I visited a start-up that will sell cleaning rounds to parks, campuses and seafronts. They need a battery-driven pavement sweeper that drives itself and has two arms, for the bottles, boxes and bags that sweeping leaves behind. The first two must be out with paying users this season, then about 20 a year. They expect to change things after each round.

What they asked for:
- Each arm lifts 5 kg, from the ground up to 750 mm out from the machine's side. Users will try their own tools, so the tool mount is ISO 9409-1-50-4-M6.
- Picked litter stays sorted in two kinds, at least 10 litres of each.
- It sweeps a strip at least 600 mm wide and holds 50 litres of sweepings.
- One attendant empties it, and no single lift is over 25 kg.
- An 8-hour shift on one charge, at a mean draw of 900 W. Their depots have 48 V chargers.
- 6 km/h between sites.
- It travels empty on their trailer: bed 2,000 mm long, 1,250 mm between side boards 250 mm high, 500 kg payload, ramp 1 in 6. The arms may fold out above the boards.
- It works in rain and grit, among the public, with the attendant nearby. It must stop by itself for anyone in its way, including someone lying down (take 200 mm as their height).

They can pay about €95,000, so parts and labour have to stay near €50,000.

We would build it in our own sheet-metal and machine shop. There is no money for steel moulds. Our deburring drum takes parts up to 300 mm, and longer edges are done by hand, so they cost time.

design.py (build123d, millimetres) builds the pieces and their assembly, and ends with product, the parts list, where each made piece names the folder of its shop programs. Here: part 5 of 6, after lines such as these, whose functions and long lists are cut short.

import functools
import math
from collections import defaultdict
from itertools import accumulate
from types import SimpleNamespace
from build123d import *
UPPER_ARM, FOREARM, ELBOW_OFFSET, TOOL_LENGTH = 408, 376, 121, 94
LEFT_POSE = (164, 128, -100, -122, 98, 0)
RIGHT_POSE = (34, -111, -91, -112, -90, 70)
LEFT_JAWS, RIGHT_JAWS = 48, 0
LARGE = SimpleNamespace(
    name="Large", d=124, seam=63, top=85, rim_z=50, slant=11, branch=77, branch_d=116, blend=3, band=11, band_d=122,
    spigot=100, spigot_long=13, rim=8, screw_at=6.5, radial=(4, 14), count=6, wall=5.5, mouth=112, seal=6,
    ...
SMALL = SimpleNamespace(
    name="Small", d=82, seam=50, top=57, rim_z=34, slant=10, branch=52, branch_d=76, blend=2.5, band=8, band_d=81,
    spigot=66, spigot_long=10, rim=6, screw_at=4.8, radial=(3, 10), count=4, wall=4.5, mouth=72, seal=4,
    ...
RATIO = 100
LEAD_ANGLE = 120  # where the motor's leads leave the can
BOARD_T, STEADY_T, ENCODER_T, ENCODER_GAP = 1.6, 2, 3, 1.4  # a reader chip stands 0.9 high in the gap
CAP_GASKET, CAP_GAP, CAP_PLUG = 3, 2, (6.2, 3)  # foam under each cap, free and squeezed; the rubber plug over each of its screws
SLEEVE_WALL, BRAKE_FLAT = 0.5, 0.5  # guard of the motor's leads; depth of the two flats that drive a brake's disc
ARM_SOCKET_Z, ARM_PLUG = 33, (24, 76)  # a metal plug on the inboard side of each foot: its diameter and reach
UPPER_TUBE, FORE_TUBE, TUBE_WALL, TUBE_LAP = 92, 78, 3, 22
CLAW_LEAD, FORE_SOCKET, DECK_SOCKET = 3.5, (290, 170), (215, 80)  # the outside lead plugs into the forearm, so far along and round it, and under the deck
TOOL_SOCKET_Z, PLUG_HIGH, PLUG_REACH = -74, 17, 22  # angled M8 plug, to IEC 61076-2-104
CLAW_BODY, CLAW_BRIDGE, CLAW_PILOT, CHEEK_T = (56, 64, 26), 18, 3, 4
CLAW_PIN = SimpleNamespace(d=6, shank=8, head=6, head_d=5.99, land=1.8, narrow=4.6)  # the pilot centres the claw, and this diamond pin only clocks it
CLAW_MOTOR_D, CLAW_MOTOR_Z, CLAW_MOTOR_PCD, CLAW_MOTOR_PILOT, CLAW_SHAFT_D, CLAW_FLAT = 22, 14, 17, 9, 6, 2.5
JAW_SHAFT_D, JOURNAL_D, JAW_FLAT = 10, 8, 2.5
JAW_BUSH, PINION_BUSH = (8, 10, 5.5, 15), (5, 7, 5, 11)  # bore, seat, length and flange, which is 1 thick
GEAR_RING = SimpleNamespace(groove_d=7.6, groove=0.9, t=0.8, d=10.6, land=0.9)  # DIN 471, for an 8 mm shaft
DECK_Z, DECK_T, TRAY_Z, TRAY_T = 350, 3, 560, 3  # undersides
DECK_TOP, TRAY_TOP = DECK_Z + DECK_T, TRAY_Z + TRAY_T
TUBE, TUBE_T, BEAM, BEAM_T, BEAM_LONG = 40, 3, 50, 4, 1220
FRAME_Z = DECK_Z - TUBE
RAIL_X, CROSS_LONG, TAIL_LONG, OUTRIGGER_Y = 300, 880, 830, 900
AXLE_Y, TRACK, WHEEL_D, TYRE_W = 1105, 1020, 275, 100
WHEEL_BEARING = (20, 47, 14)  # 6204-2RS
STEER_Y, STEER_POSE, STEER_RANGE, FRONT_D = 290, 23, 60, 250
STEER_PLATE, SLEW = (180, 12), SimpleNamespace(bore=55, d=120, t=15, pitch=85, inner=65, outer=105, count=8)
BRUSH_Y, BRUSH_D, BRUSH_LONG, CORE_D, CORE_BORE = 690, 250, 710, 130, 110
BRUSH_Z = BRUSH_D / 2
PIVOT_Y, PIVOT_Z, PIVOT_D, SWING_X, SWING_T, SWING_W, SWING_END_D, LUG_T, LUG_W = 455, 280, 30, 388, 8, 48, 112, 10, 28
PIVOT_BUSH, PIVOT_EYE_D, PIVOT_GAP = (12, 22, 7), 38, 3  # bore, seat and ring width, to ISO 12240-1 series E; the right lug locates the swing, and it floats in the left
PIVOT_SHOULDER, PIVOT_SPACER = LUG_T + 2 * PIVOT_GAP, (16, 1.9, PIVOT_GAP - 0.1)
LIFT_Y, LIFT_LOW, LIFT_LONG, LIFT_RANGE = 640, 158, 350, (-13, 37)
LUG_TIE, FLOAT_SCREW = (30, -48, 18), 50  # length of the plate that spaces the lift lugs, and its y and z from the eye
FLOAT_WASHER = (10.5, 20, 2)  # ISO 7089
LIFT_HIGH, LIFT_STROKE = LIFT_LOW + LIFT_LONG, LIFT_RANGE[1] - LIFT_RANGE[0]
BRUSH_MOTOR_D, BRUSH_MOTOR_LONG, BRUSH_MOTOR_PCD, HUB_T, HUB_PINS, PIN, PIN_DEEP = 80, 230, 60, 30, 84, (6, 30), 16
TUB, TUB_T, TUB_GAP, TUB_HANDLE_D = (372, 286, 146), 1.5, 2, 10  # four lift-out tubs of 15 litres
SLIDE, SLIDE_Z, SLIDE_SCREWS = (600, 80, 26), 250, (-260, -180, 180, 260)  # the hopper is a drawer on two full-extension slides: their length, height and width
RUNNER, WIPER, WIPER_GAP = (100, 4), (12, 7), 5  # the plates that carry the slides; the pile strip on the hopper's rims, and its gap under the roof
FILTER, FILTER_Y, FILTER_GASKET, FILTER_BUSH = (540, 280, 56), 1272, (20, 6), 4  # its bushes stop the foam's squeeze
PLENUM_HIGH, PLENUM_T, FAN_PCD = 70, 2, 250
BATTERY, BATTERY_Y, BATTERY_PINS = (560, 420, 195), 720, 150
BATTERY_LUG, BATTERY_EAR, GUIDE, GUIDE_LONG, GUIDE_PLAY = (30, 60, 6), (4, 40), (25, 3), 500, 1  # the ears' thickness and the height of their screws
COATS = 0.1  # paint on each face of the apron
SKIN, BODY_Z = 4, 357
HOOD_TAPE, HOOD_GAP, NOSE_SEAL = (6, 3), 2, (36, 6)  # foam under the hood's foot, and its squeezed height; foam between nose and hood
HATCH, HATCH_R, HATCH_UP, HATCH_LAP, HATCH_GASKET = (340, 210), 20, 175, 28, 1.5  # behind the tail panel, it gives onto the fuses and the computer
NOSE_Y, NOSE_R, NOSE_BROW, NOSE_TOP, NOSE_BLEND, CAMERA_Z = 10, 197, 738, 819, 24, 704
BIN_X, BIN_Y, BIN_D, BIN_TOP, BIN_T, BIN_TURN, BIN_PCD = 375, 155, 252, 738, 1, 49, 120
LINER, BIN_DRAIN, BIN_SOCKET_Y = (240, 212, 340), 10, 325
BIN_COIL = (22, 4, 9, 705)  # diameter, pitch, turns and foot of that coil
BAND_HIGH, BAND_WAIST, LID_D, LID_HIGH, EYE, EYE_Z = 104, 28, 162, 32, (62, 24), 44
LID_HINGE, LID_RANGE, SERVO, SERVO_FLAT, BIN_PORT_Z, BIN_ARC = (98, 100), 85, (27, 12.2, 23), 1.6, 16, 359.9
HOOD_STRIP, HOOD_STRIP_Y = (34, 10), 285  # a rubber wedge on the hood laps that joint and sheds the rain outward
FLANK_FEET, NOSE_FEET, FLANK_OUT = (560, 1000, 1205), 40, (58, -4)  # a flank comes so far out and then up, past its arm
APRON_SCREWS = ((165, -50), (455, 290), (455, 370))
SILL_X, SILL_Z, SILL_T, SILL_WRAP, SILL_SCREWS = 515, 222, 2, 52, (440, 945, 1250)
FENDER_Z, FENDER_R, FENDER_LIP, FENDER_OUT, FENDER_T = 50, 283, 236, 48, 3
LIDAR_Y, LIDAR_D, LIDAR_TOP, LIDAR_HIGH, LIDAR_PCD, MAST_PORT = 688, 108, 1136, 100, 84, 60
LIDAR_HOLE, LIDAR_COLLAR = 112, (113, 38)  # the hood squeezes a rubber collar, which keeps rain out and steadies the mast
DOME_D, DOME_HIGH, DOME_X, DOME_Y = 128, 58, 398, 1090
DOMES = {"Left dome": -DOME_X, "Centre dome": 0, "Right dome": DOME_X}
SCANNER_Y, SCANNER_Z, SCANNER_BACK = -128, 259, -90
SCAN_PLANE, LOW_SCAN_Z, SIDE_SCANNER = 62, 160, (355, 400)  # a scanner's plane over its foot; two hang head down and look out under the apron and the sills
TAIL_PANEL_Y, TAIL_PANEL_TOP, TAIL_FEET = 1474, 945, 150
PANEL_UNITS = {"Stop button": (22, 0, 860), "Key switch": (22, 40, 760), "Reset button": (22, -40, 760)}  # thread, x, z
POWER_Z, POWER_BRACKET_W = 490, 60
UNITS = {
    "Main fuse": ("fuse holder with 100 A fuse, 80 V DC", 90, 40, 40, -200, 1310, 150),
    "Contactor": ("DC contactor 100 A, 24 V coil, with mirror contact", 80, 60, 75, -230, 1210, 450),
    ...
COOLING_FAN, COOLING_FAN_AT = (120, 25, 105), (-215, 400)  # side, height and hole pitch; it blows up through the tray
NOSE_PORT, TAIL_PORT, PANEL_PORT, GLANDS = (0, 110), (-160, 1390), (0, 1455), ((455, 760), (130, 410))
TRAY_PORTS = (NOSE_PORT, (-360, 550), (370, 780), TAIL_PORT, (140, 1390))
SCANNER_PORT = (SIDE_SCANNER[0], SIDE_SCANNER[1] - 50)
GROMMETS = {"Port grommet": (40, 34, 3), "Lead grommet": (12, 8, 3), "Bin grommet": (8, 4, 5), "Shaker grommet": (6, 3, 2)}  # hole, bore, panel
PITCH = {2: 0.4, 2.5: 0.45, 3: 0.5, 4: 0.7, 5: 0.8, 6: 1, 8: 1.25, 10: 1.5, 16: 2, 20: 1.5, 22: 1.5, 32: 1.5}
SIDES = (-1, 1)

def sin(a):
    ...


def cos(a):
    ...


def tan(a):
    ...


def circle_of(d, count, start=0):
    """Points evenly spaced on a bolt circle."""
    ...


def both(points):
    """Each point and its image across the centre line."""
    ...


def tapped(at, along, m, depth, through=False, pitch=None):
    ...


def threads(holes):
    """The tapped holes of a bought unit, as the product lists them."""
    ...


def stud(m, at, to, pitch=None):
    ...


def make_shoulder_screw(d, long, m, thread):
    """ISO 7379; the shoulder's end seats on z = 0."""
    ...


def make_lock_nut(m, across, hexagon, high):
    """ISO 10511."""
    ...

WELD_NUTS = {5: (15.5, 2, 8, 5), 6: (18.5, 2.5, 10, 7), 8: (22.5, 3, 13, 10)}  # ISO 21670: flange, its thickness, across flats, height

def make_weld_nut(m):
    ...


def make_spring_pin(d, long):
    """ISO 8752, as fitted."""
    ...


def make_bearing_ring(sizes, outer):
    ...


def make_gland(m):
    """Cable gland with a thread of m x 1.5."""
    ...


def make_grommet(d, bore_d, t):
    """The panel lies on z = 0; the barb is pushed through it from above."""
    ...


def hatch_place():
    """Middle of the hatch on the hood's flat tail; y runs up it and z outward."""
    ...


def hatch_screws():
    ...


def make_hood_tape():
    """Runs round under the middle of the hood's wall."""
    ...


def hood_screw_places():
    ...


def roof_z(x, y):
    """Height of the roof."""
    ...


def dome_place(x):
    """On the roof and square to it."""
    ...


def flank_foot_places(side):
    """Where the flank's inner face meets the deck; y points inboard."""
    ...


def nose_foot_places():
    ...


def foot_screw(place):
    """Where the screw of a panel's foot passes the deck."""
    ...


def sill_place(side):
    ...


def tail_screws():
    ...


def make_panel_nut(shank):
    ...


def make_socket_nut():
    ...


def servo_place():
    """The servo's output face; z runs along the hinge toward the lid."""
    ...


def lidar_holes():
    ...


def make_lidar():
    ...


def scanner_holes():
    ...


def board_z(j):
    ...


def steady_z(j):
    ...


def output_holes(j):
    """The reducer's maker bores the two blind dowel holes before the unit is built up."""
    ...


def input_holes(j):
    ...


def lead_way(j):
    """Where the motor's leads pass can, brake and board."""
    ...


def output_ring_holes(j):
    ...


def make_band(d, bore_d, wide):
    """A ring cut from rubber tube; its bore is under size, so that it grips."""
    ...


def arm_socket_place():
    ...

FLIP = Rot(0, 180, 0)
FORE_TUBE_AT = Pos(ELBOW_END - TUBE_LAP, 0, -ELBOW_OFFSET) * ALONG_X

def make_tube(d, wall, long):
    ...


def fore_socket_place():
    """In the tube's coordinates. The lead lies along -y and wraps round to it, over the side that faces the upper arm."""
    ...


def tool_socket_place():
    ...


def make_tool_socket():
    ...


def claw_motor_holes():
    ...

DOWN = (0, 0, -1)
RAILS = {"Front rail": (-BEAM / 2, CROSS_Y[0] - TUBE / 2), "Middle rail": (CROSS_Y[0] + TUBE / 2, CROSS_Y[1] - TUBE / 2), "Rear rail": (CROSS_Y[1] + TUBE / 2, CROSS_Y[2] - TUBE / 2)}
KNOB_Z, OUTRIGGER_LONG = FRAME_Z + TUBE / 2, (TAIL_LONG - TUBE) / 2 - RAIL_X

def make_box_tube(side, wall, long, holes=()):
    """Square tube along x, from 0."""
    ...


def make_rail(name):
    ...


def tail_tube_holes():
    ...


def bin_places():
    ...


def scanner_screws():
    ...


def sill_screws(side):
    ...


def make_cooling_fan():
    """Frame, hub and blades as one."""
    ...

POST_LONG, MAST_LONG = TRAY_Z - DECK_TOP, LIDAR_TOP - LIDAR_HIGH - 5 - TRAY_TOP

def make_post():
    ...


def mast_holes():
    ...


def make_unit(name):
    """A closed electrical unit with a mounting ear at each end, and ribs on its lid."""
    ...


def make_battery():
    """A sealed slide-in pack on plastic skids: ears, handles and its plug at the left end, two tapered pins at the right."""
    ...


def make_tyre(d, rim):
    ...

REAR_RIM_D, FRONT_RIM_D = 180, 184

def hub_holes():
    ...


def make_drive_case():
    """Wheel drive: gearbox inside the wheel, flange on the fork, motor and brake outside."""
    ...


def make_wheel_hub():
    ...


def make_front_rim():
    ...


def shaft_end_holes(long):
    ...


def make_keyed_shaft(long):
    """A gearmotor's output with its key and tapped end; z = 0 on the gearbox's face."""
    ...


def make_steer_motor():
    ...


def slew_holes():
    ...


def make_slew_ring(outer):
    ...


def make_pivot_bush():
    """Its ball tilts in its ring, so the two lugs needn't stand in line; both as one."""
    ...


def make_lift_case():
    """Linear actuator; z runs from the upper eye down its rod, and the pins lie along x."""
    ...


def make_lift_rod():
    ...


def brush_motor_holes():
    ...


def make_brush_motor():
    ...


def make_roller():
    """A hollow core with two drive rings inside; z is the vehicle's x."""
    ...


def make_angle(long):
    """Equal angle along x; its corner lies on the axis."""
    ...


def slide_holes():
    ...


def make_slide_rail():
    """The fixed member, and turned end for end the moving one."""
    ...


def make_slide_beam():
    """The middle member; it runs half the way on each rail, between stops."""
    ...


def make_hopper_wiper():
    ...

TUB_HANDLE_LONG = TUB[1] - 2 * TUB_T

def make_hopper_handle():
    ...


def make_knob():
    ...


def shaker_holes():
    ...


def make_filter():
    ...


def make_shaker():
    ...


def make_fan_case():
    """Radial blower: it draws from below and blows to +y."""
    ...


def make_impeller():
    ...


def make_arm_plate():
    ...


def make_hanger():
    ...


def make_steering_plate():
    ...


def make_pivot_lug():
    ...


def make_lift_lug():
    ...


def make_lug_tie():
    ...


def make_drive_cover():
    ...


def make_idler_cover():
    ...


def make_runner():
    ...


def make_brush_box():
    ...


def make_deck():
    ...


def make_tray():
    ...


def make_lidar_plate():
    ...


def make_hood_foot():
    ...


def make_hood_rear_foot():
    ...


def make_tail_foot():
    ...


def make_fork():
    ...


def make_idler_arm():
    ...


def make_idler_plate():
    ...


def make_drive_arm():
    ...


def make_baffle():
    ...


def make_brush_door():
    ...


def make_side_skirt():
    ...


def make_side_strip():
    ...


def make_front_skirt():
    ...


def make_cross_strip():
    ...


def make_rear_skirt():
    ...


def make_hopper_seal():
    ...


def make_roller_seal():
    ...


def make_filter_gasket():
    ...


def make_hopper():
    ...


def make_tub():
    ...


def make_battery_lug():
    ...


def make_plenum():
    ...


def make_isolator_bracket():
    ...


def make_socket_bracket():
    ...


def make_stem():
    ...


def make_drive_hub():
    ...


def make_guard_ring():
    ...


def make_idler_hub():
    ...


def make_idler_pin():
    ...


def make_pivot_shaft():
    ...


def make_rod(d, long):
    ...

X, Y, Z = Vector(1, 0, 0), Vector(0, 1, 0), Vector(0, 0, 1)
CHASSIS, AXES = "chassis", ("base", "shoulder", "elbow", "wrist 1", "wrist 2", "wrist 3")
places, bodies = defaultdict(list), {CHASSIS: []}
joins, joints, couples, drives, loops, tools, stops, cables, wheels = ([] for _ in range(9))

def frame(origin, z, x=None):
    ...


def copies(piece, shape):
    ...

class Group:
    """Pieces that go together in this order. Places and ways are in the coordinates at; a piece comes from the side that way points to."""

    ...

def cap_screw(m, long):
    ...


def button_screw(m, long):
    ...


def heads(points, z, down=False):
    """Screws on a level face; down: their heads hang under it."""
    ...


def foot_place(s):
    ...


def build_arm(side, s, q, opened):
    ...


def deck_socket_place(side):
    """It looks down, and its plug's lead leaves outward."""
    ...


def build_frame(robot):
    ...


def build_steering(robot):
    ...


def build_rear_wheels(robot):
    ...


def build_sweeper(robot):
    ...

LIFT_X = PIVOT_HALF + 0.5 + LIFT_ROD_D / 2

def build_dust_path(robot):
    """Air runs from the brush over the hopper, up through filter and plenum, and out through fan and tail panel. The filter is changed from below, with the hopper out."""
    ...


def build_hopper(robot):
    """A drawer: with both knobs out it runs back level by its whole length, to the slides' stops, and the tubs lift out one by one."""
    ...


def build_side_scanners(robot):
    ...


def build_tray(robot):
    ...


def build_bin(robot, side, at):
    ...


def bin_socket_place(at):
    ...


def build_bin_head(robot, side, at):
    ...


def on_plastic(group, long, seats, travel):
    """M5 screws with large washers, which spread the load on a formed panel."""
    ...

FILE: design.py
def build_bodywork(robot):
    """Each cover comes off without the others, but a flank follows its bin, and the hood the bins' heads and the tail panel."""
    for s, side in zip(SIDES, ("Left", "Right")):
        flank = Group(f"{side.lower()} flank", travel=100)
        panel = flank.put(f"{side} flank")
        for place in flank_foot_places(s):
            flank.put("Flank foot", place, Plane(place).y_dir, travel=40, glue=panel)
        robot.take(flank, path=[(s * FLANK_OUT[0], FLANK_OUT[1], 0), (0, 0, 900)])
        robot.screws(button_screw(5, 8), heads([foot_screw(p) for p in flank_foot_places(s)], DECK_Z, True), travel=30)
    for side, at in zip(("left", "right"), bin_places()):
        build_bin(robot, side, at)
    front = Group("nose", travel=250)
    nose = front.put("Nose")
    lens = frame((0, NOSE_Y - NOSE_R, CAMERA_Z), -Y)
    front.put("Camera", lens, -Y)
    front.put("Nut M22", lens * Pos(0, 0, -SKIN - 0.6) * FLIP, Y)
    for place in nose_foot_places():
        front.put("Nose foot", place, Y, glue=nose)
    front.put("Nose seal", frame((0, NOSE_Y, 0), Y, -X), Y, glue=nose)
    robot.take(front, -Y, 400)
    robot.put("Apron", Pos(0, 0, -COATS), -Z, travel=400)
    on_plastic(robot, 16, heads([foot_screw(p) for p in nose_foot_places()] + both(APRON_SCREWS), DECK_Z - SKIN - 2 * COATS, True), 400)
    low, shelf = Group("scanner"), Pos(0, SCANNER_Y, SCANNER_Z)
    low.put("Scanner bracket", shelf)
    low.put("Scanner", shelf * Pos(0, 0, 2))
    low.screws(button_screw(4, 8), [shelf * p for p in heads(both([(22, 0)]), 0, True)])
    robot.take(low, -Y)
    robot.screws(button_screw(5, 10), heads(scanner_screws(), DECK_Z - 2, True), travel=400)
    for s, side in zip(SIDES, ("Left", "Right")):
        skirt = Group(f"{side.lower()} sill")
        sill = skirt.put(f"{side} sill", sill_place(s))
        skirt.put("Fender", frame((s * SILL_X, AXLE_Y, FENDER_Z), X * s, Y * s), X * s, glue=sill)
        robot.take(skirt, X * s, 300)
        robot.screws(button_screw(5, 10), heads(sill_screws(s), DECK_Z - SILL_T, True), travel=30)
    roof = Group("roof")
    hood = roof.put("Hood")
    for s, side in zip(SIDES, ("Left", "Right")):
        roof.put(f"{side} strip", way=X * s, travel=100, glue=hood)
    for name, x in DOMES.items():
        dome = roof.part(name.lower())
        shell = dome.put(name)
        dome.put("Antenna", dome_place(x) * Pos(0, 0, 26), -Plane(dome_place(x)).z_dir, glue=shell)
        roof.take(dome)
        joins.append([shell, hood, "glue"])
    seats = [hatch_place() * Pos(x, y) for x, y in hatch_screws()]
    joins.extend([nut, hood, "crimp"] for nut in roof.screws("Rivet nut", seats, travel=20))
    robot.take(roof)
    on_plastic(robot, 12, hood_screw_places(), 200)
    hatch = Group("hatch", at=hatch_place(), travel=100)
    cover = hatch.put("Hatch cover", Pos(0, 0, 1))
    hatch.put("Hatch gasket", Pos(0, 0, 1 - HATCH_GASKET), -Z, glue=cover)
    robot.take(hatch, Plane(hatch.at).z_dir, 100)
    robot.screws(button_screw(5, 20), [seat * Pos(0, 0, 1 + SILL_T) for seat in seats], travel=100)
    back = Group("tail")
    back.put("Tail panel", frame((0, TAIL_PANEL_Y - SILL_T, BODY_Z), Y, -X))
    for piece, (m, x, z) in PANEL_UNITS.items():
        back.put(piece, frame((x, TAIL_PANEL_Y, z), Y), Y)
        back.put(f"Nut M{m}", frame((x, TAIL_PANEL_Y - SILL_T, z), -Y), -Y)
    robot.take(back, Y, 300)
    robot.screws(button_screw(5, 8), [frame((x, TAIL_PANEL_Y, z), Y) for x, z in tail_screws()])
    for side, at in zip(("left", "right"), bin_places()):
        build_bin_head(robot, side, at)


def build_robot():
    robot = Group("robot", travel=900)
    build_frame(robot)
    axis = build_steering(robot)
    build_rear_wheels(robot)
    build_sweeper(robot)
    build_dust_path(robot)
    build_hopper(robot)
    build_side_scanners(robot)
    build_tray(robot)
    build_bodywork(robot)
    for side, s, pose, opened in (("left", -1, LEFT_POSE, LEFT_JAWS), ("right", 1, RIGHT_POSE, RIGHT_JAWS)):
        arm, bolts = build_arm(side, s, pose, opened)
        robot.take(arm, travel=1200)
        robot.screws(cap_screw(8, 20), bolts, travel=30)
        robot.screws("Arm plug", [foot_place(s) * arm_socket_place()], travel=15)
    wire_chassis(axis)
    return robot.steps


def lead(d, *runs, finish="black rubber", hangs=range(0), sag=60):
    """A cable through corners, rounded to three diameters; those in hangs to the radius sag, where there is room. A run is a body, its coordinates and the corners in them."""
    corners = [(body, (at * Pos(p)).position) for body, at, *points in runs for p in points]
    ways = [b - a for (_, a), (_, b) in zip(corners, corners[1:])]
    through = [[*corners[0], ways[0].normalized()]]
    for k, ((body, p), before, after) in enumerate(zip(corners[1:], ways, ways[1:]), 1):
        radius, share = (sag, 2) if k in hangs else (3.05 * d, 1)
        cut = min(radius * tan(before.get_angle(after) / 2), (p - through[-1][1]).length, after.length / share)
        for way, s in ((before.normalized(), -1), (after.normalized(), 1)):
            if (p + way * s * cut - through[-1][1]).length > 1.5:
                through.append([body, p + way * s * cut, way])
    if (corners[-1][1] - through[-1][1]).length > 1.5:
        through.append([*corners[-1], ways[-1].normalized()])
    cables.append({"d": d, "finish": finish, "through": through})


WORLD = Location()
RUN_Z = TRAY_TOP + 25


def tube_plug(j):
    """Where the lead that comes up the cable tube plugs into the board."""
    return Rot(0, 0, 240) * Pos(6.2 * j.lead, 0, 0)


def wrist_plug(j):
    """A large board's fused outlet, from which the elbow feeds the wrists."""
    return Rot(0, 0, 28) * tube_plug(j)


def plug_circle(j):
    """Radius of the motor's and the brake's plugs."""
    return (j.encoder_d + j.board_d) / 4


def branch_plug(j):
    return Pos((j.can_d + j.d) / 4 - j.wall / 2 - 3.1 * j.lead, 0, 0)


def over_top(j, at, case, output, plug, beside=0):
    """From a plug, under the cap and down the cable tube; beside: where two leads share it."""
    x, y, z = plug
    crown = steady_z(j) + 3.05 * j.lead + 0.5
    return [(case, at, (x, y, z), (x, y, crown), (0, beside, crown)), (output, at, (0, beside, 0))]


def down_branch(j, at, case, beside=0):
    """From a board's other plug, past the board's flat and into the branch."""
    x, z = (j.can_d + j.d) / 4 - j.wall / 2, board_z(j) + BOARD_T + 1.4 * j.lead
    return [(case, at, (branch_plug(j).position.X, beside, z), (x, beside, z), (x, beside, 0))]


def backward(runs):
    return [(body, at, *points[::-1]) for body, at, *points in runs[::-1]]


def port(name, dx, dy, z=RUN_Z):
    """A point on a unit's side; dx and dy run from -1 to 1 across it."""
    _, long, wide, _, x, y, _ = UNITS[name]
    return x + dx * long / 2, y + dy * wide / 2, z


def down_the_nose(x, dy, z):
    """From the arm controller, down through the tray."""
    y, start = NOSE_PORT[1] + dy, port("Arm controller", x / 130, -1, RUN_Z + 30 - 2 * dy)
    return CHASSIS, WORLD, start, (x, y, start[2]), (x, y, z)


# How the outside lead hangs on the left and the right arm, and the claw's white loop.
# At the ends of their ranges, base and shoulder take up 640 mm of it on the left and 700 on the right, and an elbow 420; the bights have 750, 820, and 490 and 455.
OUTSIDE_LEAD = {
    -1: {"slack": [(-450, -25, 322), (-452, -120, 348), (-485, -225, 290), (-580, -265, 262), (-685, -235, 325), (-718, -115, 400)],
         "elbow": [(305, -62, 0), (340, -90, -30), (405, -135, -105), (490, -100, -170)], "fore": [(5, -115, -160), (70, -58, -128)],
         "loop": [(-57, -55, -20), (-50, 145, -20), (28, 145, -12), (28, 62, -4), (-60, 48, CLAW_MOTOR_Z)]},
    1: {"slack": [(470, 35, 318), (560, 100, 285), (590, 260, 265), (685, 280, 290), (690, 220, 410), (635, 135, 490)],
        "elbow": [(305, -62, 0), (395, -72, 5), (445, -64, 72), (485, -15, 45)], "fore": [(35, -80, -55), (60, -62, -120)],
        "loop": [(-62, -55, -16), (-64, -20, CLAW_MOTOR_Z)]}}

def wire_arm(s, foot, h, elbow, tool, claw, link):
    size, case, output = [LARGE] * 3 + [SMALL] * 3, [link[k] for k in (1, 2, 2, 3, 4, 5)], [link[k] for k in (0, 1, 3, 4, 5, 6)]
    pair = SMALL.lead / 2 + 0.15  # in the wrists, the claw's lead lies beside the one that joins the boards
    on_board = lambda j, plug: plug.position + (0, 0, board_z(j) + BOARD_T + 5)
    tube = [over_top(j, h[k], case[k], output[k], on_board(j, wrist_plug(j) if k == 2 else tube_plug(j)), pair * (k > 2)) for k, j in enumerate(size)]
    branch = [down_branch(j, h[k], case[k], pair * (k > 2)) for k, j in enumerate(size)]
    inlet = foot * arm_socket_place()
    lead(LARGE.lead, (*down_the_nose(s * 8, -7, 292), (s * 335, 73, 292), (s * 360, 30, 328), (s * 385, 0, 330)), (CHASSIS, inlet, (0, 0, ARM_PLUG[1] + 26), (0, 0, ARM_PLUG[1] - 10)))
    lead(LARGE.lead, (CHASSIS, inlet, (0, 0, 0), (0, 0, -LARGE.branch_d / 2)), *backward(tube[0]))
    lead(LARGE.lead, *branch[0], *backward(tube[1]))
    lead(LARGE.lead, *branch[1], *backward(branch[2]))
    lead(SMALL.lead, *tube[2], (link[3], elbow, (0, 0, -ELBOW_OFFSET)), *backward(branch[3]))
    for k in (3, 4):
        lead(SMALL.lead, *tube[k], *backward(branch[k + 1]))
    for j, at, body in zip(size, h, case):
        around = lambda angle, r, z: (r * cos(angle), r * sin(angle), z)
        over, low = board_z(j) + BOARD_T + 1.5 * j.lead, j.can_top + j.brake[3] - 3
        lead(j.motor_lead, (body, at, (*lead_way(j), j.stack_z + j.stack + j.coil), (*lead_way(j), over), (0, plug_circle(j), over)), finish="red rubber")
        notch = [around(LEAD_ANGLE, j.post_r + 3, z) for z in (low, over)]
        lead(1.5, (body, at, around(LEAD_ANGLE + 15, j.brake[0] / 2, low), *notch, around(LEAD_ANGLE + 30, plug_circle(j), over)), finish="blue rubber")
    # The claw's lead is in three lengths. The outside one, which wears, has a plug at each end; it is tied to the arm beam and lies under the straps.
    # The last runs from the forearm's socket to the back of the tool socket through the hollow wrists, where it only twists, instead of hanging outside them
    up, fore, socket = -(UPPER_TUBE + CLAW_LEAD) / 2 - 0.1, -(FORE_TUBE + CLAW_LEAD) / 2 - 0.1, tool * tool_socket_place()
    route, rise, beam = OUTSIDE_LEAD[s], SMALL.can_d / 2 + 2.5, FRAME_Z + CLAW_LEAD / 2 + 0.1
    first, second, outlet = deck_socket_place(s), elbow * FORE_TUBE_AT * fore_socket_place(), [(0, PLUG_REACH + y, PLUG_HIGH) for y in (0, 12)]
    lead(CLAW_LEAD, (*down_the_nose(s * 6, 1, 400), (s * DECK_SOCKET[0], NOSE_PORT[1], 400)), (CHASSIS, first, (0, 0, -50), (0, 0, -8)))
    outside = [(CHASSIS, first, *outlet), (CHASSIS, WORLD, (s * 262, 85, 300), (s * 335, 85, 300), (s * 372, 52, 322), (s * 400, 15, beam), (s * 430, 15, beam), *route["slack"]),
               (link[2], h[1], (60, -70, 0), (100, -66, 0), (125, up, 0), (275, up, 0), *route["elbow"]), (link[3], elbow, *route["fore"], (105, fore, -ELBOW_OFFSET))]
    wrap = [(FORE_SOCKET[0], (fore - out) * cos(30 * k), (out - fore) * sin(30 * k) - ELBOW_OFFSET) for k, out in enumerate((1, 2, 2, 2, 4))]
    lead(CLAW_LEAD, *outside, (link[3], elbow, *wrap), (link[3], second, *outlet[::-1]), hangs=range(7, sum(len(run) - 2 for run in outside)))
    wrists = [run for k in (3, 4, 5) for run in over_top(SMALL, h[k], case[k], output[k], (rise, -pair, 0), -pair)]
    lead(CLAW_LEAD, (link[3], second, (0, 0, -8), (0, 0, -24)), (link[3], elbow, (FORE_SOCKET[0] + 18, -3 * pair, 6 - ELBOW_OFFSET)), *wrists, (link[6], socket, (0, 0, -SMALL.branch_d / 2), (0, 0, -8)))
    back = 1 - CLAW_BODY[0] / 2
    loop = [*route["loop"], (back - 35, 0, CLAW_MOTOR_Z), (back, 0, CLAW_MOTOR_Z)]
    lead(CLAW_LEAD, (link[6], socket, *outlet), (link[6], claw, *loop), finish="white rubber", hangs=range(len(loop) + 1))


def wire_chassis(steering):
    run = lambda d, *points, **more: lead(d, (CHASSIS, WORLD, *points), **more)
    level = lambda z, *points: [(x, y, RUN_Z + z) for x, y, *_ in points]
    straight = lambda d, a, b, x, z=0, **more: run(d, *level(z, (x, port(a, 0, 1)[1]), (x, port(b, 0, -1)[1])), **more)
    (feed_x, feed_y), (side_x, side_y), (tail_x, tail_y), (charge_x, charge_y) = TRAY_PORTS[1:]
    power, studs, pole_x = {"finish": "orange rubber"}, DECK_TOP + 120, -BATTERY[0] / 2 - 15
    # From the battery to the busbar
    x, y, z = -TAIL_FEET, TAIL_PANEL_Y - SILL_T, POWER_Z
    run(10, (pole_x, BATTERY_Y - 80, studs), (feed_x, BATTERY_Y - 80, studs), (feed_x, y - 34, z), (x - 10, y - 34, z), **power)
    run(10, (x, y - 45, z), (tail_x - 10, tail_y, z), *level(8, (tail_x - 10, tail_y), (tail_x - 10, port("Main fuse", 0, 1)[1])), **power)
    minus = port("Busbar block", -1, -0.5)
    run(10, (pole_x, BATTERY_Y - 100, studs), (feed_x, BATTERY_Y - 100, studs), (feed_x, feed_y, studs), *level(8, (feed_x, feed_y), (feed_x, minus[1]), minus))
    for a, b in (("Contactor", "Main fuse"), ("Second contactor", "Contactor"), ("Busbar block", "Second contactor"), ("Brake chopper", "Busbar block")):
        straight(10, a, b, -230, **power)
    straight(12, "Arm controller", "Busbar block", -110, **power)
    run(12, *level(0, port("Busbar block", 1, 0.4), (40, 1012), (40, 915), port("Traction drive", -1, 0.25)), **power)
    run(12, *level(0, port("Busbar block", 1, -0.5), (-50, 985), (-50, 800), (50, 750), (50, 660), port("Auxiliary drive", -1, 0)), **power)
    # Ahead of the contactors
    run(8, port("Main fuse", 1, 0), port("Standby fuses", -1, 0), **power)
    run(8, *level(0, port("Busbar block", 0.8, 1), (-120, 1090), (-72, 1140), (-72, port("Standby fuses", 0, -1)[1])))
    run(7, *level(9, port("Standby fuses", -0.2, -1), (-57, 1140), (-75, 1060)), *level(16, (-75, 1030), (-75, 790), (port("Converter", 1, 0)[0], 790)), **power)
    run(12, *level(0, port("Standby fuses", 1, 0.4), port("Charge relay", -1, 0)), **power)
    run(12, (TAIL_FEET, y - 45, z), (charge_x, charge_y, z), *level(14, (charge_x, charge_y), port("Charge relay", 0, 1)), **power)
    run(3, *level(20, port("Charge relay", 0, -1), (charge_x, port("Computer", 0, 1)[1])))
    run(5, *level(22, port("Converter", 1, -0.2), (-95, 749)), *level(48, (-60, 749), (75, 749), (75, port("Computer", 0, -1)[1])))
    # The stop circuit
    run(4, *level(20, port("Converter", -1, 0), (-400, 760), (-400, port("Safety relay", 0, -1)[1])))
    run(4, *level(8, port("Radio stop", -1, 0.5)), *level(22, (-330, 640), (-415, 640), (-415, port("Safety relay", 0, -1)[1])))
    run(4, *level(40, port("Safety relay", 1, 0.7), (port("Contactor", -1, 0)[0], 1196)))
    run(4, *level(40, port("Safety relay", 1, -0.5), (-300, 1169), (-300, 1110), port("Second contactor", -1, 0)))
    run(4, *level(62, (-345, port("Safety relay", 0, -1)[1]), (-345, 1050), (130, 1050)), *level(20, (130, 1000), (130, port("Traction drive", 0, 1)[1])))
    straight(4, "Auxiliary drive", "Traction drive", 230)
    straight(4, "Arm controller", "Auxiliary drive", 105)
    key = [*level(34, (tail_x, tail_y - 40), (-130, 1260), (-130, 870)), *level(22, (-140, 845), (-140, port("Converter", 0, 1)[1]))]
    # Both leads of the tail panel have a loop behind it, so that it can be stood on the ground with them plugged in. The reset button shares the stop button's.
    y = PANEL_PORT[1]
    for name, s, end in (("Stop button", -1, level(50, (-380, 1300), port("Safety relay", 0, 1))), ("Key switch", 1, key)):
        (_, start, z), x = PANEL_UNITS[name], 2 * s
        loop = [(start + 10 * s, y - 10, z), (150 * s, y - 10, z), (150 * s, y - 6, 612), (25 * s, y - 3, 612), (25 * s, y, 735), (140 * s, y + 4, 735), (140 * s, y + 8, 620), (x, y + 8, 620)]
        run(3.5, *loop, (x, y, 580), (x, y, 540 - 3 * s), (tail_x + x, tail_y + 11, 540 - 3 * s), (tail_x + x, tail_y + 11, end[0][2]), *end, hangs=range(len(loop)))
    (_, x, z), (_, stop_x, stop_z) = PANEL_UNITS["Reset button"], PANEL_UNITS["Stop button"]
    run(3, (x, y - 10, z + 10), (x, y - 10, z + 50), (stop_x, y - 10, z + 50), (stop_x, y - 10, stop_z - 10))
    for s, (x, y) in zip(SIDES, both([SCANNER_PORT])):
        beside, over, low = feed_x + 11 * s, DECK_TOP + 35, LOW_SCAN_Z + SCAN_PLANE - 20
        down_to_deck = [*level(40, (beside, port("Safety relay", 0, -1)[1]), (beside, feed_y)), (beside, feed_y, over)]
        run(4, *down_to_deck, (beside, 460, over), (x, 425, over), (x, y, over), (x, y, low), (x, SIDE_SCANNER[1] - 30, low))
    to_scanner = lambda x, y: [(x, y, CAMERA_Z - 20), (x, y, 400), (x, y, 328), (x, -50, 328), (x, -50, SCANNER_Z + 24), (x, SCANNER_Y + 30, SCANNER_Z + 24)]
    run(4, *[port("Safety relay", 0.5, -0.7, z) for z in (TRAY_TOP + UNITS["Safety relay"][3], CAMERA_Z)], (-80, 800, CAMERA_Z), (-80, 240, CAMERA_Z), *to_scanner(-2.2, NOSE_PORT[1] + 9))
    x, y = COOLING_FAN_AT
    run(3, *level(0, port("Converter", -0.9, -1), (-320, 520)), (x, 520, RUN_Z - 12), (x, y + COOLING_FAN[0] / 2, RUN_Z - 12))
    # Computer and sensors
    straight(4, "Traction drive", "Computer", 200)
    straight(4, "Auxiliary drive", "Traction drive", 200)
    straight(4, "Arm controller", "Auxiliary drive", 115)
    lid = TRAY_TOP + UNITS["Computer"][3]
    run(5, port("Computer", -1, -0.6, RUN_Z + 35), (0, 1120, RUN_Z + 35), (0, LIDAR_Y, RUN_Z + 35), (0, LIDAR_Y, LIDAR_TOP - LIDAR_HIGH))
    run(4, (60, 1090, lid), (60, 1090, CAMERA_Z), (60, 60, CAMERA_Z), (0, -60, CAMERA_Z), (0, NOSE_Y - NOSE_R + 45, CAMERA_Z))
    run(4, (80, 1090, lid), (80, 1090, CAMERA_Z), (80, 240, CAMERA_Z), *to_scanner(2.2, NOSE_PORT[1] + 9))
    for k, x in enumerate(DOMES.values()):  # these plug into the computer's back, where a hand reaches them through the hatch
        start = port("Computer", 0.25 * k + 0.2, 1, lid - 15)
        run(3, start, (start[0], 1320, start[2]), (start[0], 1320, 900), (x, DOME_Y, 960), (x, DOME_Y, roof_z(x, DOME_Y) + 12))
    # Motors
    down = lambda start, dx, dy, z: (start, (side_x + dx, start[1], start[2]), (side_x + dx, side_y + dy, start[2]), (side_x + dx, side_y + dy, z))
    brush, (wheel_x, wheel_y) = GLANDS
    slack = [(wheel_x, wheel_y, 280), (245, 390, 262), (275, 290, 262)]  # a loop for the whole lock
    lead(12, (CHASSIS, WORLD, *down(port("Traction drive", 1, 0, RUN_Z + 12), -7, 7, 420), (340, wheel_y, 420), (wheel_x, wheel_y, 420), *slack), ("steering", steering, (200, -90, 255), (150, 0, 245), (150, 0, FRONT_D / 2 + 50)))
    aux = lambda dy, z: port("Auxiliary drive", 1, dy, RUN_Z + z)
    run(6, *down(aux(0.8, 0), -7, -7, 470), (330, STEER_Y, 470), (40, STEER_Y, 470))
    lead(12, (CHASSIS, WORLD, *down(aux(0.3, 14), 7, 7, 440), (*brush, 420), (*brush, 240)), ("brush swing", WORLD, (445, BRUSH_Y, BRUSH_Z), (SWING_X, BRUSH_Y, BRUSH_Z)))
    lead(4, (CHASSIS, WORLD, *down(aux(-0.2, -4), 7, -6, 480), (LIFT_X + 42, 730, 400)), ("lift case", WORLD, (LIFT_X + 42, LIFT_Y + 19, 400)))
    back = lambda dx, y, z: (*level(22, port("Auxiliary drive", -1, y), (35 + dx, 660 + 65 * y), (35 + dx, 1040), (dx - 40, 1060), (dx - 40, 1300), (tail_x + dx, tail_y)), (tail_x + dx, tail_y, z))
    fan, shaker = DECK_TOP + PLENUM_HIGH + 60, DECK_Z - FILTER_BUSH + 19
    run(5, *back(7, 0.7, fan), (tail_x + 7, FILTER_Y, fan), (-112, FILTER_Y, fan))
    run(3, *back(0, 0.4, 395), (tail_x - 60, FILTER_Y + 50, 385), (tail_x, FILTER_Y, shaker), (-28, FILTER_Y, shaker))
    # Each bin's head has one lead, which is coiled behind the bin and ends in a plug under the flank's top; inside, it is clipped along the head's wall, above the liner.
    for s, at in zip(SIDES, bin_places()):
        x, y, r, z, servo = s * 12, NOSE_PORT[1] + 8, BIN_D / 2, TRAY_Z - 50, (servo_place() * Pos(-5.5 - SERVO[2] / 2, 0, 0)).position.Z
        start, socket = port("Arm controller", x / 130, -1), bin_socket_place(at)
        run(3.5, start, (x, y, start[2]), (x, y, z), (s * 205, BIN_SOCKET_Y - 30, z), (s * BIN_X, BIN_SOCKET_Y, z), (s * BIN_X, BIN_SOCKET_Y, TRAY_TOP - 8))
        (d, pitch, turns, foot), notch = BIN_COIL, BIN_Y + r + 5 - BIN_SOCKET_Y
        coil = [(s * (d / 2 + dx), dy, foot - TRAY_TOP + pitch * k / 4) for k, (dx, dy) in enumerate(circle_of(d * math.sqrt(2), 4, 225)[::-1] * turns)]
        under = [(0, PLUG_REACH, PLUG_HIGH), (0, PLUG_REACH + 20, PLUG_HIGH), (0, PLUG_REACH + 20, 50), (0, notch, 50)]
        rising = [*under, (0, notch, foot - TRAY_TOP), *coil, (-s * 40, -20, BIN_TOP - TRAY_TOP + BIN_PORT_Z)]
        lead(3.5, (CHASSIS, socket, *rising), (CHASSIS, at, (0, r + 15, BIN_PORT_Z), (0, r - 22, BIN_PORT_Z), (27.5, LID_HINGE[0], 45), (27.5, LID_HINGE[0], servo)))
        inside = [(24, LID_HINGE[0] - 1, servo), (24, LID_HINGE[0] - 1, 55), (-30, 102, 35), (-78, 78, 35), (-110, 0, 35), (-78, -78, 40), (-20, -95, EYE_Z), (0, -95, EYE_Z), (0, 14 - r, EYE_Z)]
        lead(2.5, (CHASSIS, at, *inside))


# ================================================================ the pieces
GREY, ORANGE, BLACK = "#8c8a86 paint", "#e8792a paint", "#1e1e20 paint"
ALUMINIUM, STEEL, STRONG_STEEL, STAINLESS, GEAR_STEEL = "aluminium 6061-T6", "mild steel S235", "structural steel S355", "stainless steel 304", "stainless steel 420"


def made(material, finish, *names):
    return {name: {"folder": name.lower().replace(" ", "_"), "material": material, "finish": finish} for name in names}


def bought(name, material, finish, grams, threads=None):
    return {"bought": name, "material": material, "finish": finish, "grams": grams, **({"threads": threads} if threads else {})}


def joint_pieces(j):
    n, g = j.name, j.grams
    reducer = f"strain wave reducer, short hollow high-torque unit {j.size}, {RATIO} to 1, {j.rated} N m, with crossed roller bearing and two pin holes in the output"
    screw = "socket cap screw M{} x {}, 12.9, zinc flake, with captive hardened washer {} x {}; thread lock, tightened to {} N m".format(*j.out_screw, *j.out_washer, j.out_tighten)
    motor = f"frameless torque motor {j.stator_d} x {j.stack}, bore {j.rotor_bore}, {j.torque} N m, 48 V, with thermistor"
    brake = f"spring-applied hollow brake {j.brake_torque} N m, 24 V, bore {j.bearing[0]} with two flats"
    bearing = "thin-section ball bearing {} x {} x {}, sealed".format(*j.bearing)
    return {**made("aluminium A356", ORANGE, f"{n} housing"), **made("PA12", BLACK, f"{n} cap"), **made("steel C45", "steel", f"{n} rotor shaft"),
            **made(ALUMINIUM, "aluminium", f"{n} motor can", f"{n} output flange", f"{n} cable tube"), **made("acetal (POM)", "white plastic", f"{n} steady plate"),
            **made("FR4", "green", f"{n} driver board"), **made("rubber EPDM", "black rubber", f"{n} band"), **made("foam", "black rubber", f"{n} cap gasket"),
            f"{n} reducer ring": bought(reducer, "alloy steel", "grey steel", g["housing"]),
            f"{n} reducer output": bought(reducer, "bearing steel", "bright steel", g["output"], threads(output_holes(j))),
            f"{n} reducer input": bought(reducer, "alloy steel", "bright steel", g["input"], threads(input_holes(j))),
            f"{n} output screw": bought(screw, "alloy steel 12.9", "zinc steel", g["screw"], [stud(j.out_screw[0], (0, 0, 0), (0, 0, j.out_washer[1] - j.out_screw[1]))]),
            f"{n} output dowel": bought("hardened dowel pin {} m6 x {}, steel, ISO 8734".format(*j.out_dowel), "hardened steel, 60 HRC", "ground steel", g["dowel"]),
            f"{n} stator": bought(motor, "laminated silicon steel", "steel", g["stack"]),
            f"{n} windings": bought(motor, "copper, potted", "copper", g["coils"]),
            f"{n} rotor": bought(motor, "steel ring with neodymium magnets", "nickel", g["rotor"]),
            f"{n} brake": bought(brake, "steel", "zinc steel", g["brake"]),
            f"{n} brake disc": bought(brake, "steel", "blackened steel", g["disc"]),
            f"{n} bearing inner ring": bought(bearing, "bearing steel", "bright steel", g["inner"]),
            f"{n} bearing outer ring": bought(bearing, "bearing steel", "bright steel", g["outer"]),
            f"{n} motor encoder ring": bought(f"magnetic encoder ring {j.encoder_d} x {j.bearing[0] - 1} x {ENCODER_T}, absolute, nonius tracks of {j.poles} and {j.poles - 1} pole pairs", "ferrite on steel", "dark grey", g["ring"]),
            f"{n} output encoder ring": bought(f"magnetic encoder ring {j.encoder_d} x {j.tube[0] - 0.5} x {ENCODER_T}, absolute, nonius tracks of {j.poles} and {j.poles - 1} pole pairs, on a hub",
                                               "ferrite on steel", "dark grey", g["ring"], threads(output_ring_holes(j))),
            j.sleeve[0]: bought(f"insulating sleeve {j.sleeve[1]} x {SLEEVE_WALL} x {j.sleeve[2]}", "silicone", "white plastic", round(j.sleeve[1] * j.sleeve[2] / 550, 2)),
            f"{n} seal": bought(f"rotary shaft seal {j.spigot} x {j.mouth} x {j.seal}, NBR", "rubber NBR", "black rubber", g["seal"])}


def nut_thread(m, high, pitch):
    return [{"male": False, "d": m, "pitch": pitch, "from": (0, 0, 0), "to": (0, 0, high)}]


def reach(side, *angles):
    return {f"{side} {name}": angle for name, angle in zip(AXES, angles)}


def sweep_on(way, turns):
    return {"roll": way, "brush": -360 * turns, "fan": 720 * turns}

def piece_list():
    standards = {"Cap screw": "ISO4762", "Button screw": "ISO7380", "Countersunk screw": "ISO10642", "Set screw": "ISO4026", "Dowel": "ISO2338", "Lock nut": "ISO10511", "Washer": "ISO7089", "Insert": "INSERT"}
    standard = {name: {"bought": f"{norm} {name.split()[-1]}"} for name in places for kind, norm in standards.items() if name.rsplit(" ", 1)[0] == kind}
    standoffs = {f"Standoff M3x{h}": bought(f"brass board pillar M3 x {h}, male and female", "brass", "brass", round(0.22 * h, 1), [stud(3, (0, 0, 0), (0, 0, -6)), *threads([tapped((0, 0, h), DOWN, 3, 7, True)])])
                 for h in sorted({*LARGE.posts, *SMALL.posts})}
    units = {name: bought(row[0], "aluminium", "dark grey paint", row[-1]) for name, row in UNITS.items()}
    weld_nuts = {f"Weld nut M{m}": bought(f"flanged weld nut M{m}, ISO 21670", "mild steel", BLACK, round(0.04 * m ** 2.8, 1), nut_thread(m, row[3], PITCH[m])) for m, row in WELD_NUTS.items()}
    panel_nuts = {f"Nut M{m}": bought(f"panel nut M{m} x 1.5", "PA6", "black plastic", round(m / 8), nut_thread(m, 5, 1.5)) for m in (20, 22, 32)}
    grommets = {name: bought("push-in grommet of soft rubber, groove {0} x {2}, bore {1}".format(*row), "rubber", "black rubber", row[0] / 10) for name, row in GROMMETS.items()}
    bush = "flanged plain bush {} x {} x {}, flange {}, plastic".format
    socket, plug = [stud(8, (0, 0, 0), (0, 0, -8), 1), stud(8, (0, 0, 3), (0, 0, 9), 1)], threads([tapped((0, 0, 3.5), Z, 8, 5.5, True, 1)])
    claw = "planetary gear motor 22 mm, 24 V, 2 N m, 15 rpm, hardened 6 mm shaft, with encoder"
    wheel = "planetary wheel gear motor 48 V 1000 W, 18 to 1, 60 N m, with encoder and 8 N m spring brake with release lever"
    steer = "planetary gear motor 48 V 200 W, 50 N m, with absolute encoder"
    brush = "planetary gear motor 48 V 700 W, 12 N m, 550 rpm"
    slew = "crossed roller slewing ring {0.bore} x {0.d} x {0.t}, bolted".format(SLEW)
    lift = f"electric linear actuator 24 V, 750 N, 12 mm/s, stroke {LIFT_STROKE}"
    fan, servo = "radial fan with outer rotor motor and outlet guard, 48 V 200 W", "sealed micro servo 5 V, earless, metal gears, shaft with a flat, 0.18 N m"
    sealed = "deep-groove ball bearing {} x {} x {}, sealed both sides".format(*WHEEL_BEARING)
    slide = "three-part telescopic slide {} x {} x {}, full extension, stainless balls, with wipers, 250 kg a pair".format(*SLIDE)
    front, rear = f"solid rubber wheel {FRONT_D} x {TYRE_W} on a steel rim", f"solid rubber wheel {WHEEL_D} x {TYRE_W} on an aluminium rim"
    return {
        **joint_pieces(LARGE), **joint_pieces(SMALL), **standard, **standoffs, **units, **weld_nuts, **panel_nuts, **grommets,
        **made("aluminium A356", ORANGE, "Elbow housing", "Elbow"),
        **made(ALUMINIUM, ORANGE, "Upper tube", "Fore tube", "Shoulder end", "Wrist end"),
        **made(ALUMINIUM, BLACK, "Foot", "Tool flange", "Claw body", "Claw bridge"),
        **made(ALUMINIUM, "aluminium", "Drive hub", "Idler hub", "Guard ring", "Claw cheek", "Tub handle"),
        **made("aluminium 5052-H32", "aluminium", "Tub", "Drive cover", "Idler cover"),
        **made("rubber EPDM", "black rubber", "Shoulder band", "Upper strap", "Fore strap", "Side skirt", "Front skirt", "Rear skirt", "Lidar collar"),
        **made("foam", "black rubber", "Filter gasket", "Hopper seal", "Roller seal", "Nose seal", "Hatch gasket"),
        **made(GEAR_STEEL, "stainless steel", "Jaw gear", "Claw pinion"),
        **made(STAINLESS, "stainless steel", "Jaw shaft", "Tine", "Tine bar", "Bin floor"),
        **made(STAINLESS, "#7d7975 paint", "Bin wall"),
        **made(STEEL, BLACK, "Arm beam", *RAILS, "Cross tube", "Tail tube", "Arm plate", "Hanger", "Pivot lug", "Steering plate", "Brush box", "Runner", "Deck", "Post", "Tail foot", "Tray", "Mast", "Lidar plate",
               "Lift lug", "Hood foot", "Hood rear foot", "Baffle", "Plenum", "Brush door", "Side strip", "Cross strip", "Hopper", "Hopper handle", "Scanner bracket",
               "Outrigger", "Battery guide", "Battery lug", "Lug tie", "Scanner hanger", "Isolator bracket", "Socket bracket"),
        **made(STEEL, "zinc steel", "Flank foot", "Nose foot", "Pivot shaft", "Idler arm", "Idler plate", "Drive arm", "Bearing spacer"),
        **made(STRONG_STEEL, "zinc steel", "Fork"),
        **made("steel C45", "zinc steel", "Stub axle", "Steering stem", "Idler pin"),
        **made("ABS", GREY, "Hood", "Left flank", "Right flank", "Nose", "Apron", "Fender"),
        **made("aluminium 5052-H32", GREY, "Left sill", "Right sill", "Tail panel", "Hatch cover"),
        **made("PA12", "#b9bbbd paint", *DOMES), **made("PA12", "#2c2e33 paint", "Bin head"), **made("PA12", "#dfe3ea paint", "Bin lid"), **made("PA12", BLACK, "Gear guard"),
        "Arm socket": bought("round metal socket for 48 V 30 A and signals, IP67, thread M16 x 1.5", "brass", "nickel", 70, [stud(16, (0, 0, 0), (0, 0, -8), 1.5), stud(20, (0, 0, 26), (0, 0, 36))]),
        "Arm plug": bought("round metal plug for 48 V 30 A and signals, IP67, with coupling nut", "brass", "nickel", 100, threads([tapped((0, 0, 28), Z, 20, 8, True)])),
        "Gland M20": bought("cable gland M20 x 1.5 for cables of 6 to 12", "PA6", "black plastic", 11, [stud(20, (0, 0, 0), (0, 0, -8))]),
        "Axle nut": {"bought": "ISO10511 M16"},
        "Wheel bearing inner ring": bought(sealed, "bearing steel", "bright steel", 40),
        "Wheel bearing outer ring": bought(sealed, "bearing steel", "bright steel", 66),
        "Axle washer": bought("small washer 17 x 28 x 2.5, ISO 7092", "steel", "zinc steel", 8),
        "Large washer": bought("large or penny washer ISO7093 M5, 15 x 1, zinc steel", "steel", "zinc steel", 1.2),
        "Hub washer": bought("large or penny washer M6, 25 x 1.5, zinc steel", "steel", "zinc steel", 5.4),
        "Spring pin": bought("slotted spring pin {} x {} to ISO 8752".format(*PIN), "spring steel", "blackened steel", 3.9),
        "Thumb screw": bought("knurled thumb screw M4 x 8, with collar, head 16 x 9.5", "stainless steel 303", "stainless steel", 8.4, [stud(4, (0, 0, 0), (0, 0, -8))]),
        "Tool socket": bought("M8 panel socket, 8 pins", "brass", "nickel", 6, socket),
        "Tool plug": bought("angled M8 plug, 8 pins, with coupling nut", "TPU", "black plastic", 6, plug),
        "Bin socket": bought("M8 panel socket, 4 pins", "brass", "nickel", 6, socket),
        "Bin plug": bought("angled M8 plug, 4 pins, with coupling nut", "TPU", "black plastic", 6, plug),
        "Socket nut": bought("panel nut M8 x 1", "brass", "nickel", 1.4, nut_thread(8, 3, 1)),
        "Cap plug": bought("push-in blanking plug {} x {}".format(*CAP_PLUG), "rubber", "black rubber", 0.1),
        "Jaw bush": bought(bush(*JAW_BUSH), "filled pa6 with solid lubricant", "dark grey plastic", 0.37),
        "Pinion bush": bought(bush(*PINION_BUSH), "filled pa6 with solid lubricant", "dark grey plastic", 0.2),
        "Rivet nut": bought("blind rivet nut M5, flat head, sheet 3-5.5, steel", "steel", "zinc steel", 2.2, threads([tapped((0, 0, -9), DOWN, 5, 5.5, True)])),
        "Hood tape": bought("self-adhesive closed-cell foam tape {} x {}".format(*HOOD_TAPE), "foam", "black rubber", 10),
        "Hopper wiper": bought("self-adhesive pile sealing strip {} x {}".format(*WIPER), "felt", "black rubber", 8),
        **{f"{side} strip": bought("self-adhesive wedge weather strip of EPDM sponge {} x {}".format(*HOOD_STRIP), "foam", "#8c8a86 plastic", 60) for side in ("Left", "Right")},
        "Cooling fan": bought("axial fan 120 x 120 x 25, 24 V 4 W, 135 m3/h", "PBT-GF30", "black plastic", 160),
        "Slide rail": bought(slide, "aluminium", "aluminium", 650, threads(slide_holes())),
        "Slide beam": bought(slide, "aluminium", "aluminium", 1000),
        "Gear ring": {**bought(f"retaining ring for an {JOURNAL_D} mm shaft, {GEAR_RING.t} thick, stainless", "spring steel", "stainless steel", 0.2), "flexible": True},
        "Lead seal": bought(f"wire seal {PINION_BUSH[1]} x {PINION_BUSH[2] - 1} for a {CLAW_LEAD} mm lead", "silicone", "black rubber", 0.13),
        "Bin liner": bought("round liner for a litter bin, 12 litres", "PP", "black plastic", 480),
        "Diamond pin": bought("diamond locating pin, relieved head {0.d} g6 x {0.head}, shank {0.d} x {0.shank}, hardened".format(CLAW_PIN), GEAR_STEEL, "stainless steel", 2.6),
        "Claw motor": bought(claw, "steel", "black", 120, threads(claw_motor_holes())),
        "Claw motor shaft": bought(claw, "steel", "steel", 1.9),
        "Wheel drive": bought(wheel, "steel", "black paint", 11000),
        "Wheel drive hub": bought(wheel, "steel", "steel", 1200, threads(hub_holes())),
        "Front tyre": bought(front, "rubber", "black rubber", 2600),
        "Front rim": bought(front, "steel", "black paint", 3200),
        "Rear tyre": bought(rear, "rubber", "black rubber", 3800),
        "Rear rim": bought(rear, "aluminium", "aluminium", 1700),
        "Hub cap": bought("push-in hub cap 47", "PP", "chrome", 12),
        "Slewing ring outer": bought(slew, "bearing steel", "bright steel", 650),
        "Slewing ring inner": bought(slew, "bearing steel", "bright steel", 350, threads(slew_holes())),
        "Steering motor": bought(steer, "steel", "black paint", 5200),
        "Steering motor shaft": bought(steer, "steel", "steel", 180),
        "Brush motor": bought(brush, "steel", "black paint", 5600, threads(brush_motor_holes())),
        "Brush motor shaft": bought(brush, "steel", "steel", 140, threads(shaft_end_holes(HUB_T + 1))),
        "Brush roller": bought(f"roller brush {BRUSH_D} x {BRUSH_LONG}, 12 rows, on a hollow, vented core", "PP", "#26262a plastic", 4800),
        "Pivot bush": bought(f"self-aligning spherical plain bush {PIVOT_BUSH[0]} x {PIVOT_BUSH[1]} x {LUG_T}, bore E10, plastic, 3 kN", "acetal (POM)", "dark grey plastic", 3),
        "Pivot spacer": bought("spacer ring {} x {} x {}".format(*PIVOT_SPACER), "stainless steel", "stainless steel", 1.9),
        "Pivot screw": bought(f"shoulder screw 12 x {PIVOT_SHOULDER}, M10, ISO 7379, 12.9", "alloy steel 12.9", "blackened steel", 38, [stud(10, (0, 0, 0), (0, 0, -16))]),
        "Lift screw": bought("shoulder screw 10 x 20, M8, ISO 7379, 12.9", "alloy steel 12.9", "blackened steel", 27, [stud(8, (0, 0, 0), (0, 0, -13))]),
        "Float screw": bought(f"shoulder screw 10 x {FLOAT_SCREW}, M8, ISO 7379, 12.9", "alloy steel 12.9", "blackened steel", 45, [stud(8, (0, 0, 0), (0, 0, -13))]),
        "Lift actuator": bought(lift, "aluminium", "aluminium", 900),
        "Lift rod": bought(lift, "stainless steel", "stainless steel", 200),
        "Star knob": bought("star knob 40 with stud M6 x 12 and locking patch", "PA6", "black plastic", 24, [stud(6, (0, 0, 0), (0, 0, -12))]),
        "Filter": bought("pleated panel filter {} x {} x {}".format(*FILTER), "polyester", "white", 1900, threads(shaker_holes())),
        "Filter shaker": bought("vibration motor 24 V 20 W", "steel", "zinc steel", 350),
        "Fan": bought(fan, "aluminium", "dark grey paint", 2600),
        "Fan impeller": bought(fan, "PA6", "black plastic", 400),
        "Battery": bought("sealed slide-in LiFePO4 battery 51.2 V 150 Ah with fuse, protection, thermistors and management", "steel", "dark blue paint", 65000),
        "Lidar": bought("16-line lidar, 12 V 10 W", "aluminium", "#23272b paint", 870, threads(lidar_holes())),
        "Scanner": bought("safety laser scanner 270 degrees, 24 V 4 W, 3 m, with switched field sets and two pairs of safe outputs", "PC", "black plastic", 260, threads(scanner_holes())),
        "Camera": bought("bullet camera M22, 12 V 3 W", "aluminium", "black paint", 90, [stud(22, (0, 0, 0), (0, 0, -16))]),
        "Antenna": bought("satellite and radio patch antenna 46", "ceramic", "black plastic", 45),
        "Bin eye": bought("infrared proximity sensor with two lenses, 5 V", "PC", "#55585e plastic", 25),
        "Lid servo": bought(servo, "PA6", "blue plastic", 12),
        "Lid servo shaft": bought(servo, "brass", "brass", 1),
        "Stop button": bought("emergency stop button 22 mm, 40 mm head, twist release, 2 NC", "PA6", "red plastic", 60, [stud(22, (0, 0, 0), (0, 0, -16))]),
        "Key switch": bought("key switch for a 22 mm hole, off and on, 60 V 3 A", "PA6", "black plastic", 60, [stud(22, (0, 0, 0), (0, 0, -16))]),
        "Reset button": bought("lit push button for a 22 mm hole, 1 NO, 24 V", "PA6", "blue plastic", 35, [stud(22, (0, 0, 0), (0, 0, -16))]),
        "Isolator": bought("battery isolator switch for a 22 mm hole, 60 V 100 A, with removable key", "PA6", "red plastic", 140, [stud(22, (0, 0, 0), (0, 0, -16))]),
        "Charging socket": bought("charging socket M32, 60 V 40 A, with pilot contact and cap", "PA6", "black plastic", 110, [stud(32, (0, 0, 0), (0, 0, -16))])}


if __name__ == "__main__":
    order = build_robot()
    assembly = Compound(children=[
        *copies("Arm beam", make_box_tube(BEAM, BEAM_T, BEAM_LONG)),  # Arm beam
        *copies("Front rail", make_rail("Front rail")),  # Front rail
        *copies("Cross tube", make_box_tube(TUBE, TUBE_T, CROSS_LONG)),  # Cross tube
        *copies("Middle rail", make_rail("Middle rail")),  # Middle rail
        *copies("Rear rail", make_rail("Rear rail")),  # Rear rail
        *copies("Tail tube", make_box_tube(TUBE, TUBE_T, TAIL_LONG, tail_tube_holes())),  # Tail tube
        *copies("Arm plate", make_arm_plate()),  # Arm plate
        *copies("Hanger", make_hanger()),  # Hanger
        *copies("Outrigger", make_box_tube(TUBE, TUBE_T, OUTRIGGER_LONG)),  # Outrigger
        *copies("Pivot lug", make_pivot_lug()),  # Pivot lug
        *copies("Steering plate", make_steering_plate()),  # Steering plate
        *copies("Brush box", make_brush_box()),  # Brush box
        *copies("Weld nut M5", make_weld_nut(5)),  # Weld nut M5
        *copies("Baffle", make_baffle()),  # Baffle
        *copies("Runner", make_runner()),  # Runner
        *copies("Deck", make_deck()),  # Deck
        *copies("Weld nut M8", make_weld_nut(8)),  # Weld nut M8
        *copies("Weld nut M6", make_weld_nut(6)),  # Weld nut M6
        *copies("Post", make_post()),  # Post
        *copies("Tail foot", make_tail_foot()),  # Tail foot
        *copies("Lift lug", make_lift_lug()),  # Lift lug
        *copies("Lug tie", make_lug_tie()),  # Lug tie
        *copies("Isolator bracket", make_isolator_bracket()),  # Isolator bracket
        *copies("Socket bracket", make_socket_bracket()),  # Socket bracket
        *copies("Battery guide", make_angle(GUIDE_LONG)),  # Battery guide
        *copies("Battery lug", make_battery_lug()),  # Battery lug
        *copies("Plenum", make_plenum()),  # Plenum
        *copies("Pivot bush", make_pivot_bush()),  # Pivot bush
        *copies("Pivot spacer", make_tube(*PIVOT_SPACER)),  # Pivot spacer
        *copies("Hopper seal", make_hopper_seal()),  # Hopper seal
        *copies("Port grommet", make_grommet(*GROMMETS["Port grommet"])),  # Port grommet
        *copies("Shaker grommet", make_grommet(*GROMMETS["Shaker grommet"])),  # Shaker grommet
        *copies("Gland M20", make_gland(20)),  # Gland M20
        *copies("Nut M20", make_panel_nut(20)),  # Nut M20
        *copies("Slewing ring outer", make_slew_ring(True)),  # Slewing ring outer
        *copies("Slewing ring inner", make_slew_ring(False)),  # Slewing ring inner
        *copies("Steering stem", make_stem()),  # Steering stem
        *copies("Fork", make_fork()),  # Fork
        *copies("Steering motor", make_steer_motor()),  # Steering motor
        *copies("Steering motor shaft", make_keyed_shaft(50)),  # Steering motor shaft
        *copies("Wheel drive", make_drive_case()),  # Wheel drive
        *copies("Wheel drive hub", make_wheel_hub()),  # Wheel drive hub
        *copies("Front tyre", make_tyre(FRONT_D, FRONT_RIM_D)),  # Front tyre
        *copies("Front rim", make_front_rim()),  # Front rim
        *copies("Front skirt", make_front_skirt()),  # Front skirt
        *copies("Cross strip", make_cross_strip()),  # Cross strip
        *copies("Lock nut M4", make_lock_nut(4, 7, 3.2, 5)),  # Lock nut M4
        *copies("Brush door", make_brush_door()),  # Brush door
        *copies("Brush motor", make_brush_motor()),  # Brush motor
        *copies("Brush motor shaft", make_keyed_shaft(HUB_T + 1)),  # Brush motor shaft
        *copies("Guard ring", make_guard_ring()),  # Guard ring
        *copies("Drive cover", make_drive_cover()),  # Drive cover
        *copies("Idler cover", make_idler_cover()),  # Idler cover
        *copies("Drive hub", make_drive_hub()),  # Drive hub
        *copies("Hub washer", make_tube(25, 9.3, 1.5)),  # Hub washer
        *copies("Spring pin", make_spring_pin(*PIN)),  # Spring pin
        *copies("Pivot shaft", make_pivot_shaft()),  # Pivot shaft
        *copies("Idler arm", make_idler_arm()),  # Idler arm
        *copies("Drive arm", make_drive_arm()),  # Drive arm
        *copies("Pivot screw", make_shoulder_screw(12, PIVOT_SHOULDER, 10, 16)),  # Pivot screw
        *copies("Side skirt", make_side_skirt()),  # Side skirt
        *copies("Side strip", make_side_strip()),  # Side strip
        *copies("Brush roller", make_roller()),  # Brush roller
        *copies("Idler hub", make_idler_hub()),  # Idler hub
        *copies("Wheel bearing inner ring", make_bearing_ring(WHEEL_BEARING, False)),  # Wheel bearing inner ring
        *copies("Wheel bearing outer ring", make_bearing_ring(WHEEL_BEARING, True)),  # Wheel bearing outer ring
        *copies("Roller seal", make_roller_seal()),  # Roller seal
        *copies("Idler plate", make_idler_plate()),  # Idler plate
        *copies("Idler pin", make_idler_pin()),  # Idler pin
        *copies("Lift actuator", make_lift_case()),  # Lift actuator
        *copies("Lift rod", make_lift_rod()),  # Lift rod
        *copies("Lift screw", make_shoulder_screw(10, 20, 8, 13)),  # Lift screw
        *copies("Float screw", make_shoulder_screw(10, FLOAT_SCREW, 8, 13)),  # Float screw
        *copies("Washer M10", make_tube(FLOAT_WASHER[1], (FLOAT_WASHER[1] - FLOAT_WASHER[0]) / 2, FLOAT_WASHER[2])),  # Washer M10
        *copies("Lock nut M8", make_lock_nut(8, 13, 6.8, 9.2)),  # Lock nut M8
        *copies("Fan", make_fan_case()),  # Fan
        *copies("Fan impeller", make_impeller()),  # Fan impeller
        *copies("Filter", make_filter()),  # Filter
        *copies("Filter gasket", make_filter_gasket()),  # Filter gasket
        *copies("Filter shaker", make_shaker()),  # Filter shaker
        *copies("Hopper", make_hopper()),  # Hopper
        *copies("Hopper handle", make_hopper_handle()),  # Hopper handle
        *copies("Slide rail", make_slide_rail()),  # Slide rail
        *copies("Slide beam", make_slide_beam()),  # Slide beam
        *copies("Hopper wiper", make_hopper_wiper()),  # Hopper wiper
        *copies("Tub", make_tub()),  # Tub
        *copies("Tub handle", make_rod(TUB_HANDLE_D, TUB_HANDLE_LONG)),  # Tub handle
        *copies("Rear skirt", make_rear_skirt()),  # Rear skirt
        *copies("Star knob", make_knob()),  # Star knob
        *copies("Tray", make_tray()),  # Tray
        *copies("Mast", make_box_tube(TUBE, TUBE_T, MAST_LONG, mast_holes())),  # Mast
        *copies("Lidar plate", make_lidar_plate()),  # Lidar plate
        *copies("Hood foot", make_hood_foot()),  # Hood foot
        *copies("Hood rear foot", make_hood_rear_foot()),  # Hood rear foot
        *copies("Lidar", make_lidar()),  # Lidar
        *copies("Lidar collar", make_band(LIDAR_COLLAR[0], LIDAR_D, LIDAR_COLLAR[1])),  # Lidar collar
        *copies("Cooling fan", make_cooling_fan()),  # Cooling fan
        *copies("Bin socket", make_tool_socket()),  # Bin socket
        *copies("Socket nut", make_socket_nut()),  # Socket nut
        *copies("Hood tape", make_hood_tape()),  # Hood tape
        *copies("Battery", make_battery()),  # Battery
        *copies("Lead grommet", make_grommet(*GROMMETS["Lead grommet"])),  # Lead grommet
        *copies("Main fuse", make_unit("Main fuse")),  # Main fuse
        *copies("Contactor", make_unit("Contactor")),  # Contactor
        *copies("Second contactor", make_unit("Second contactor")),  # Second contactor
        *copies("Charge relay", make_unit("Charge relay")),  # Charge relay
        *copies("Brake chopper", make_unit("Brake chopper")),  # Brake chopper
        *copies("Radio stop", make_unit("Radio stop")),  # Radio stop
        *copies("Busbar block", make_unit("Busbar block")),  # Busbar block
        *copies("Standby fuses", make_unit("Standby fuses")),  # Standby fuses
        *copies("Converter", make_unit("Converter")),  # Converter
        *copies("Safety relay", make_unit("Safety relay")),  # Safety relay
        *copies("Computer", make_unit("Computer")),  # Computer
        *copies("Traction drive", make_unit("Traction drive")),  # Traction drive
        *copies("Auxiliary drive", make_unit("Auxiliary drive")),  # Auxiliary drive
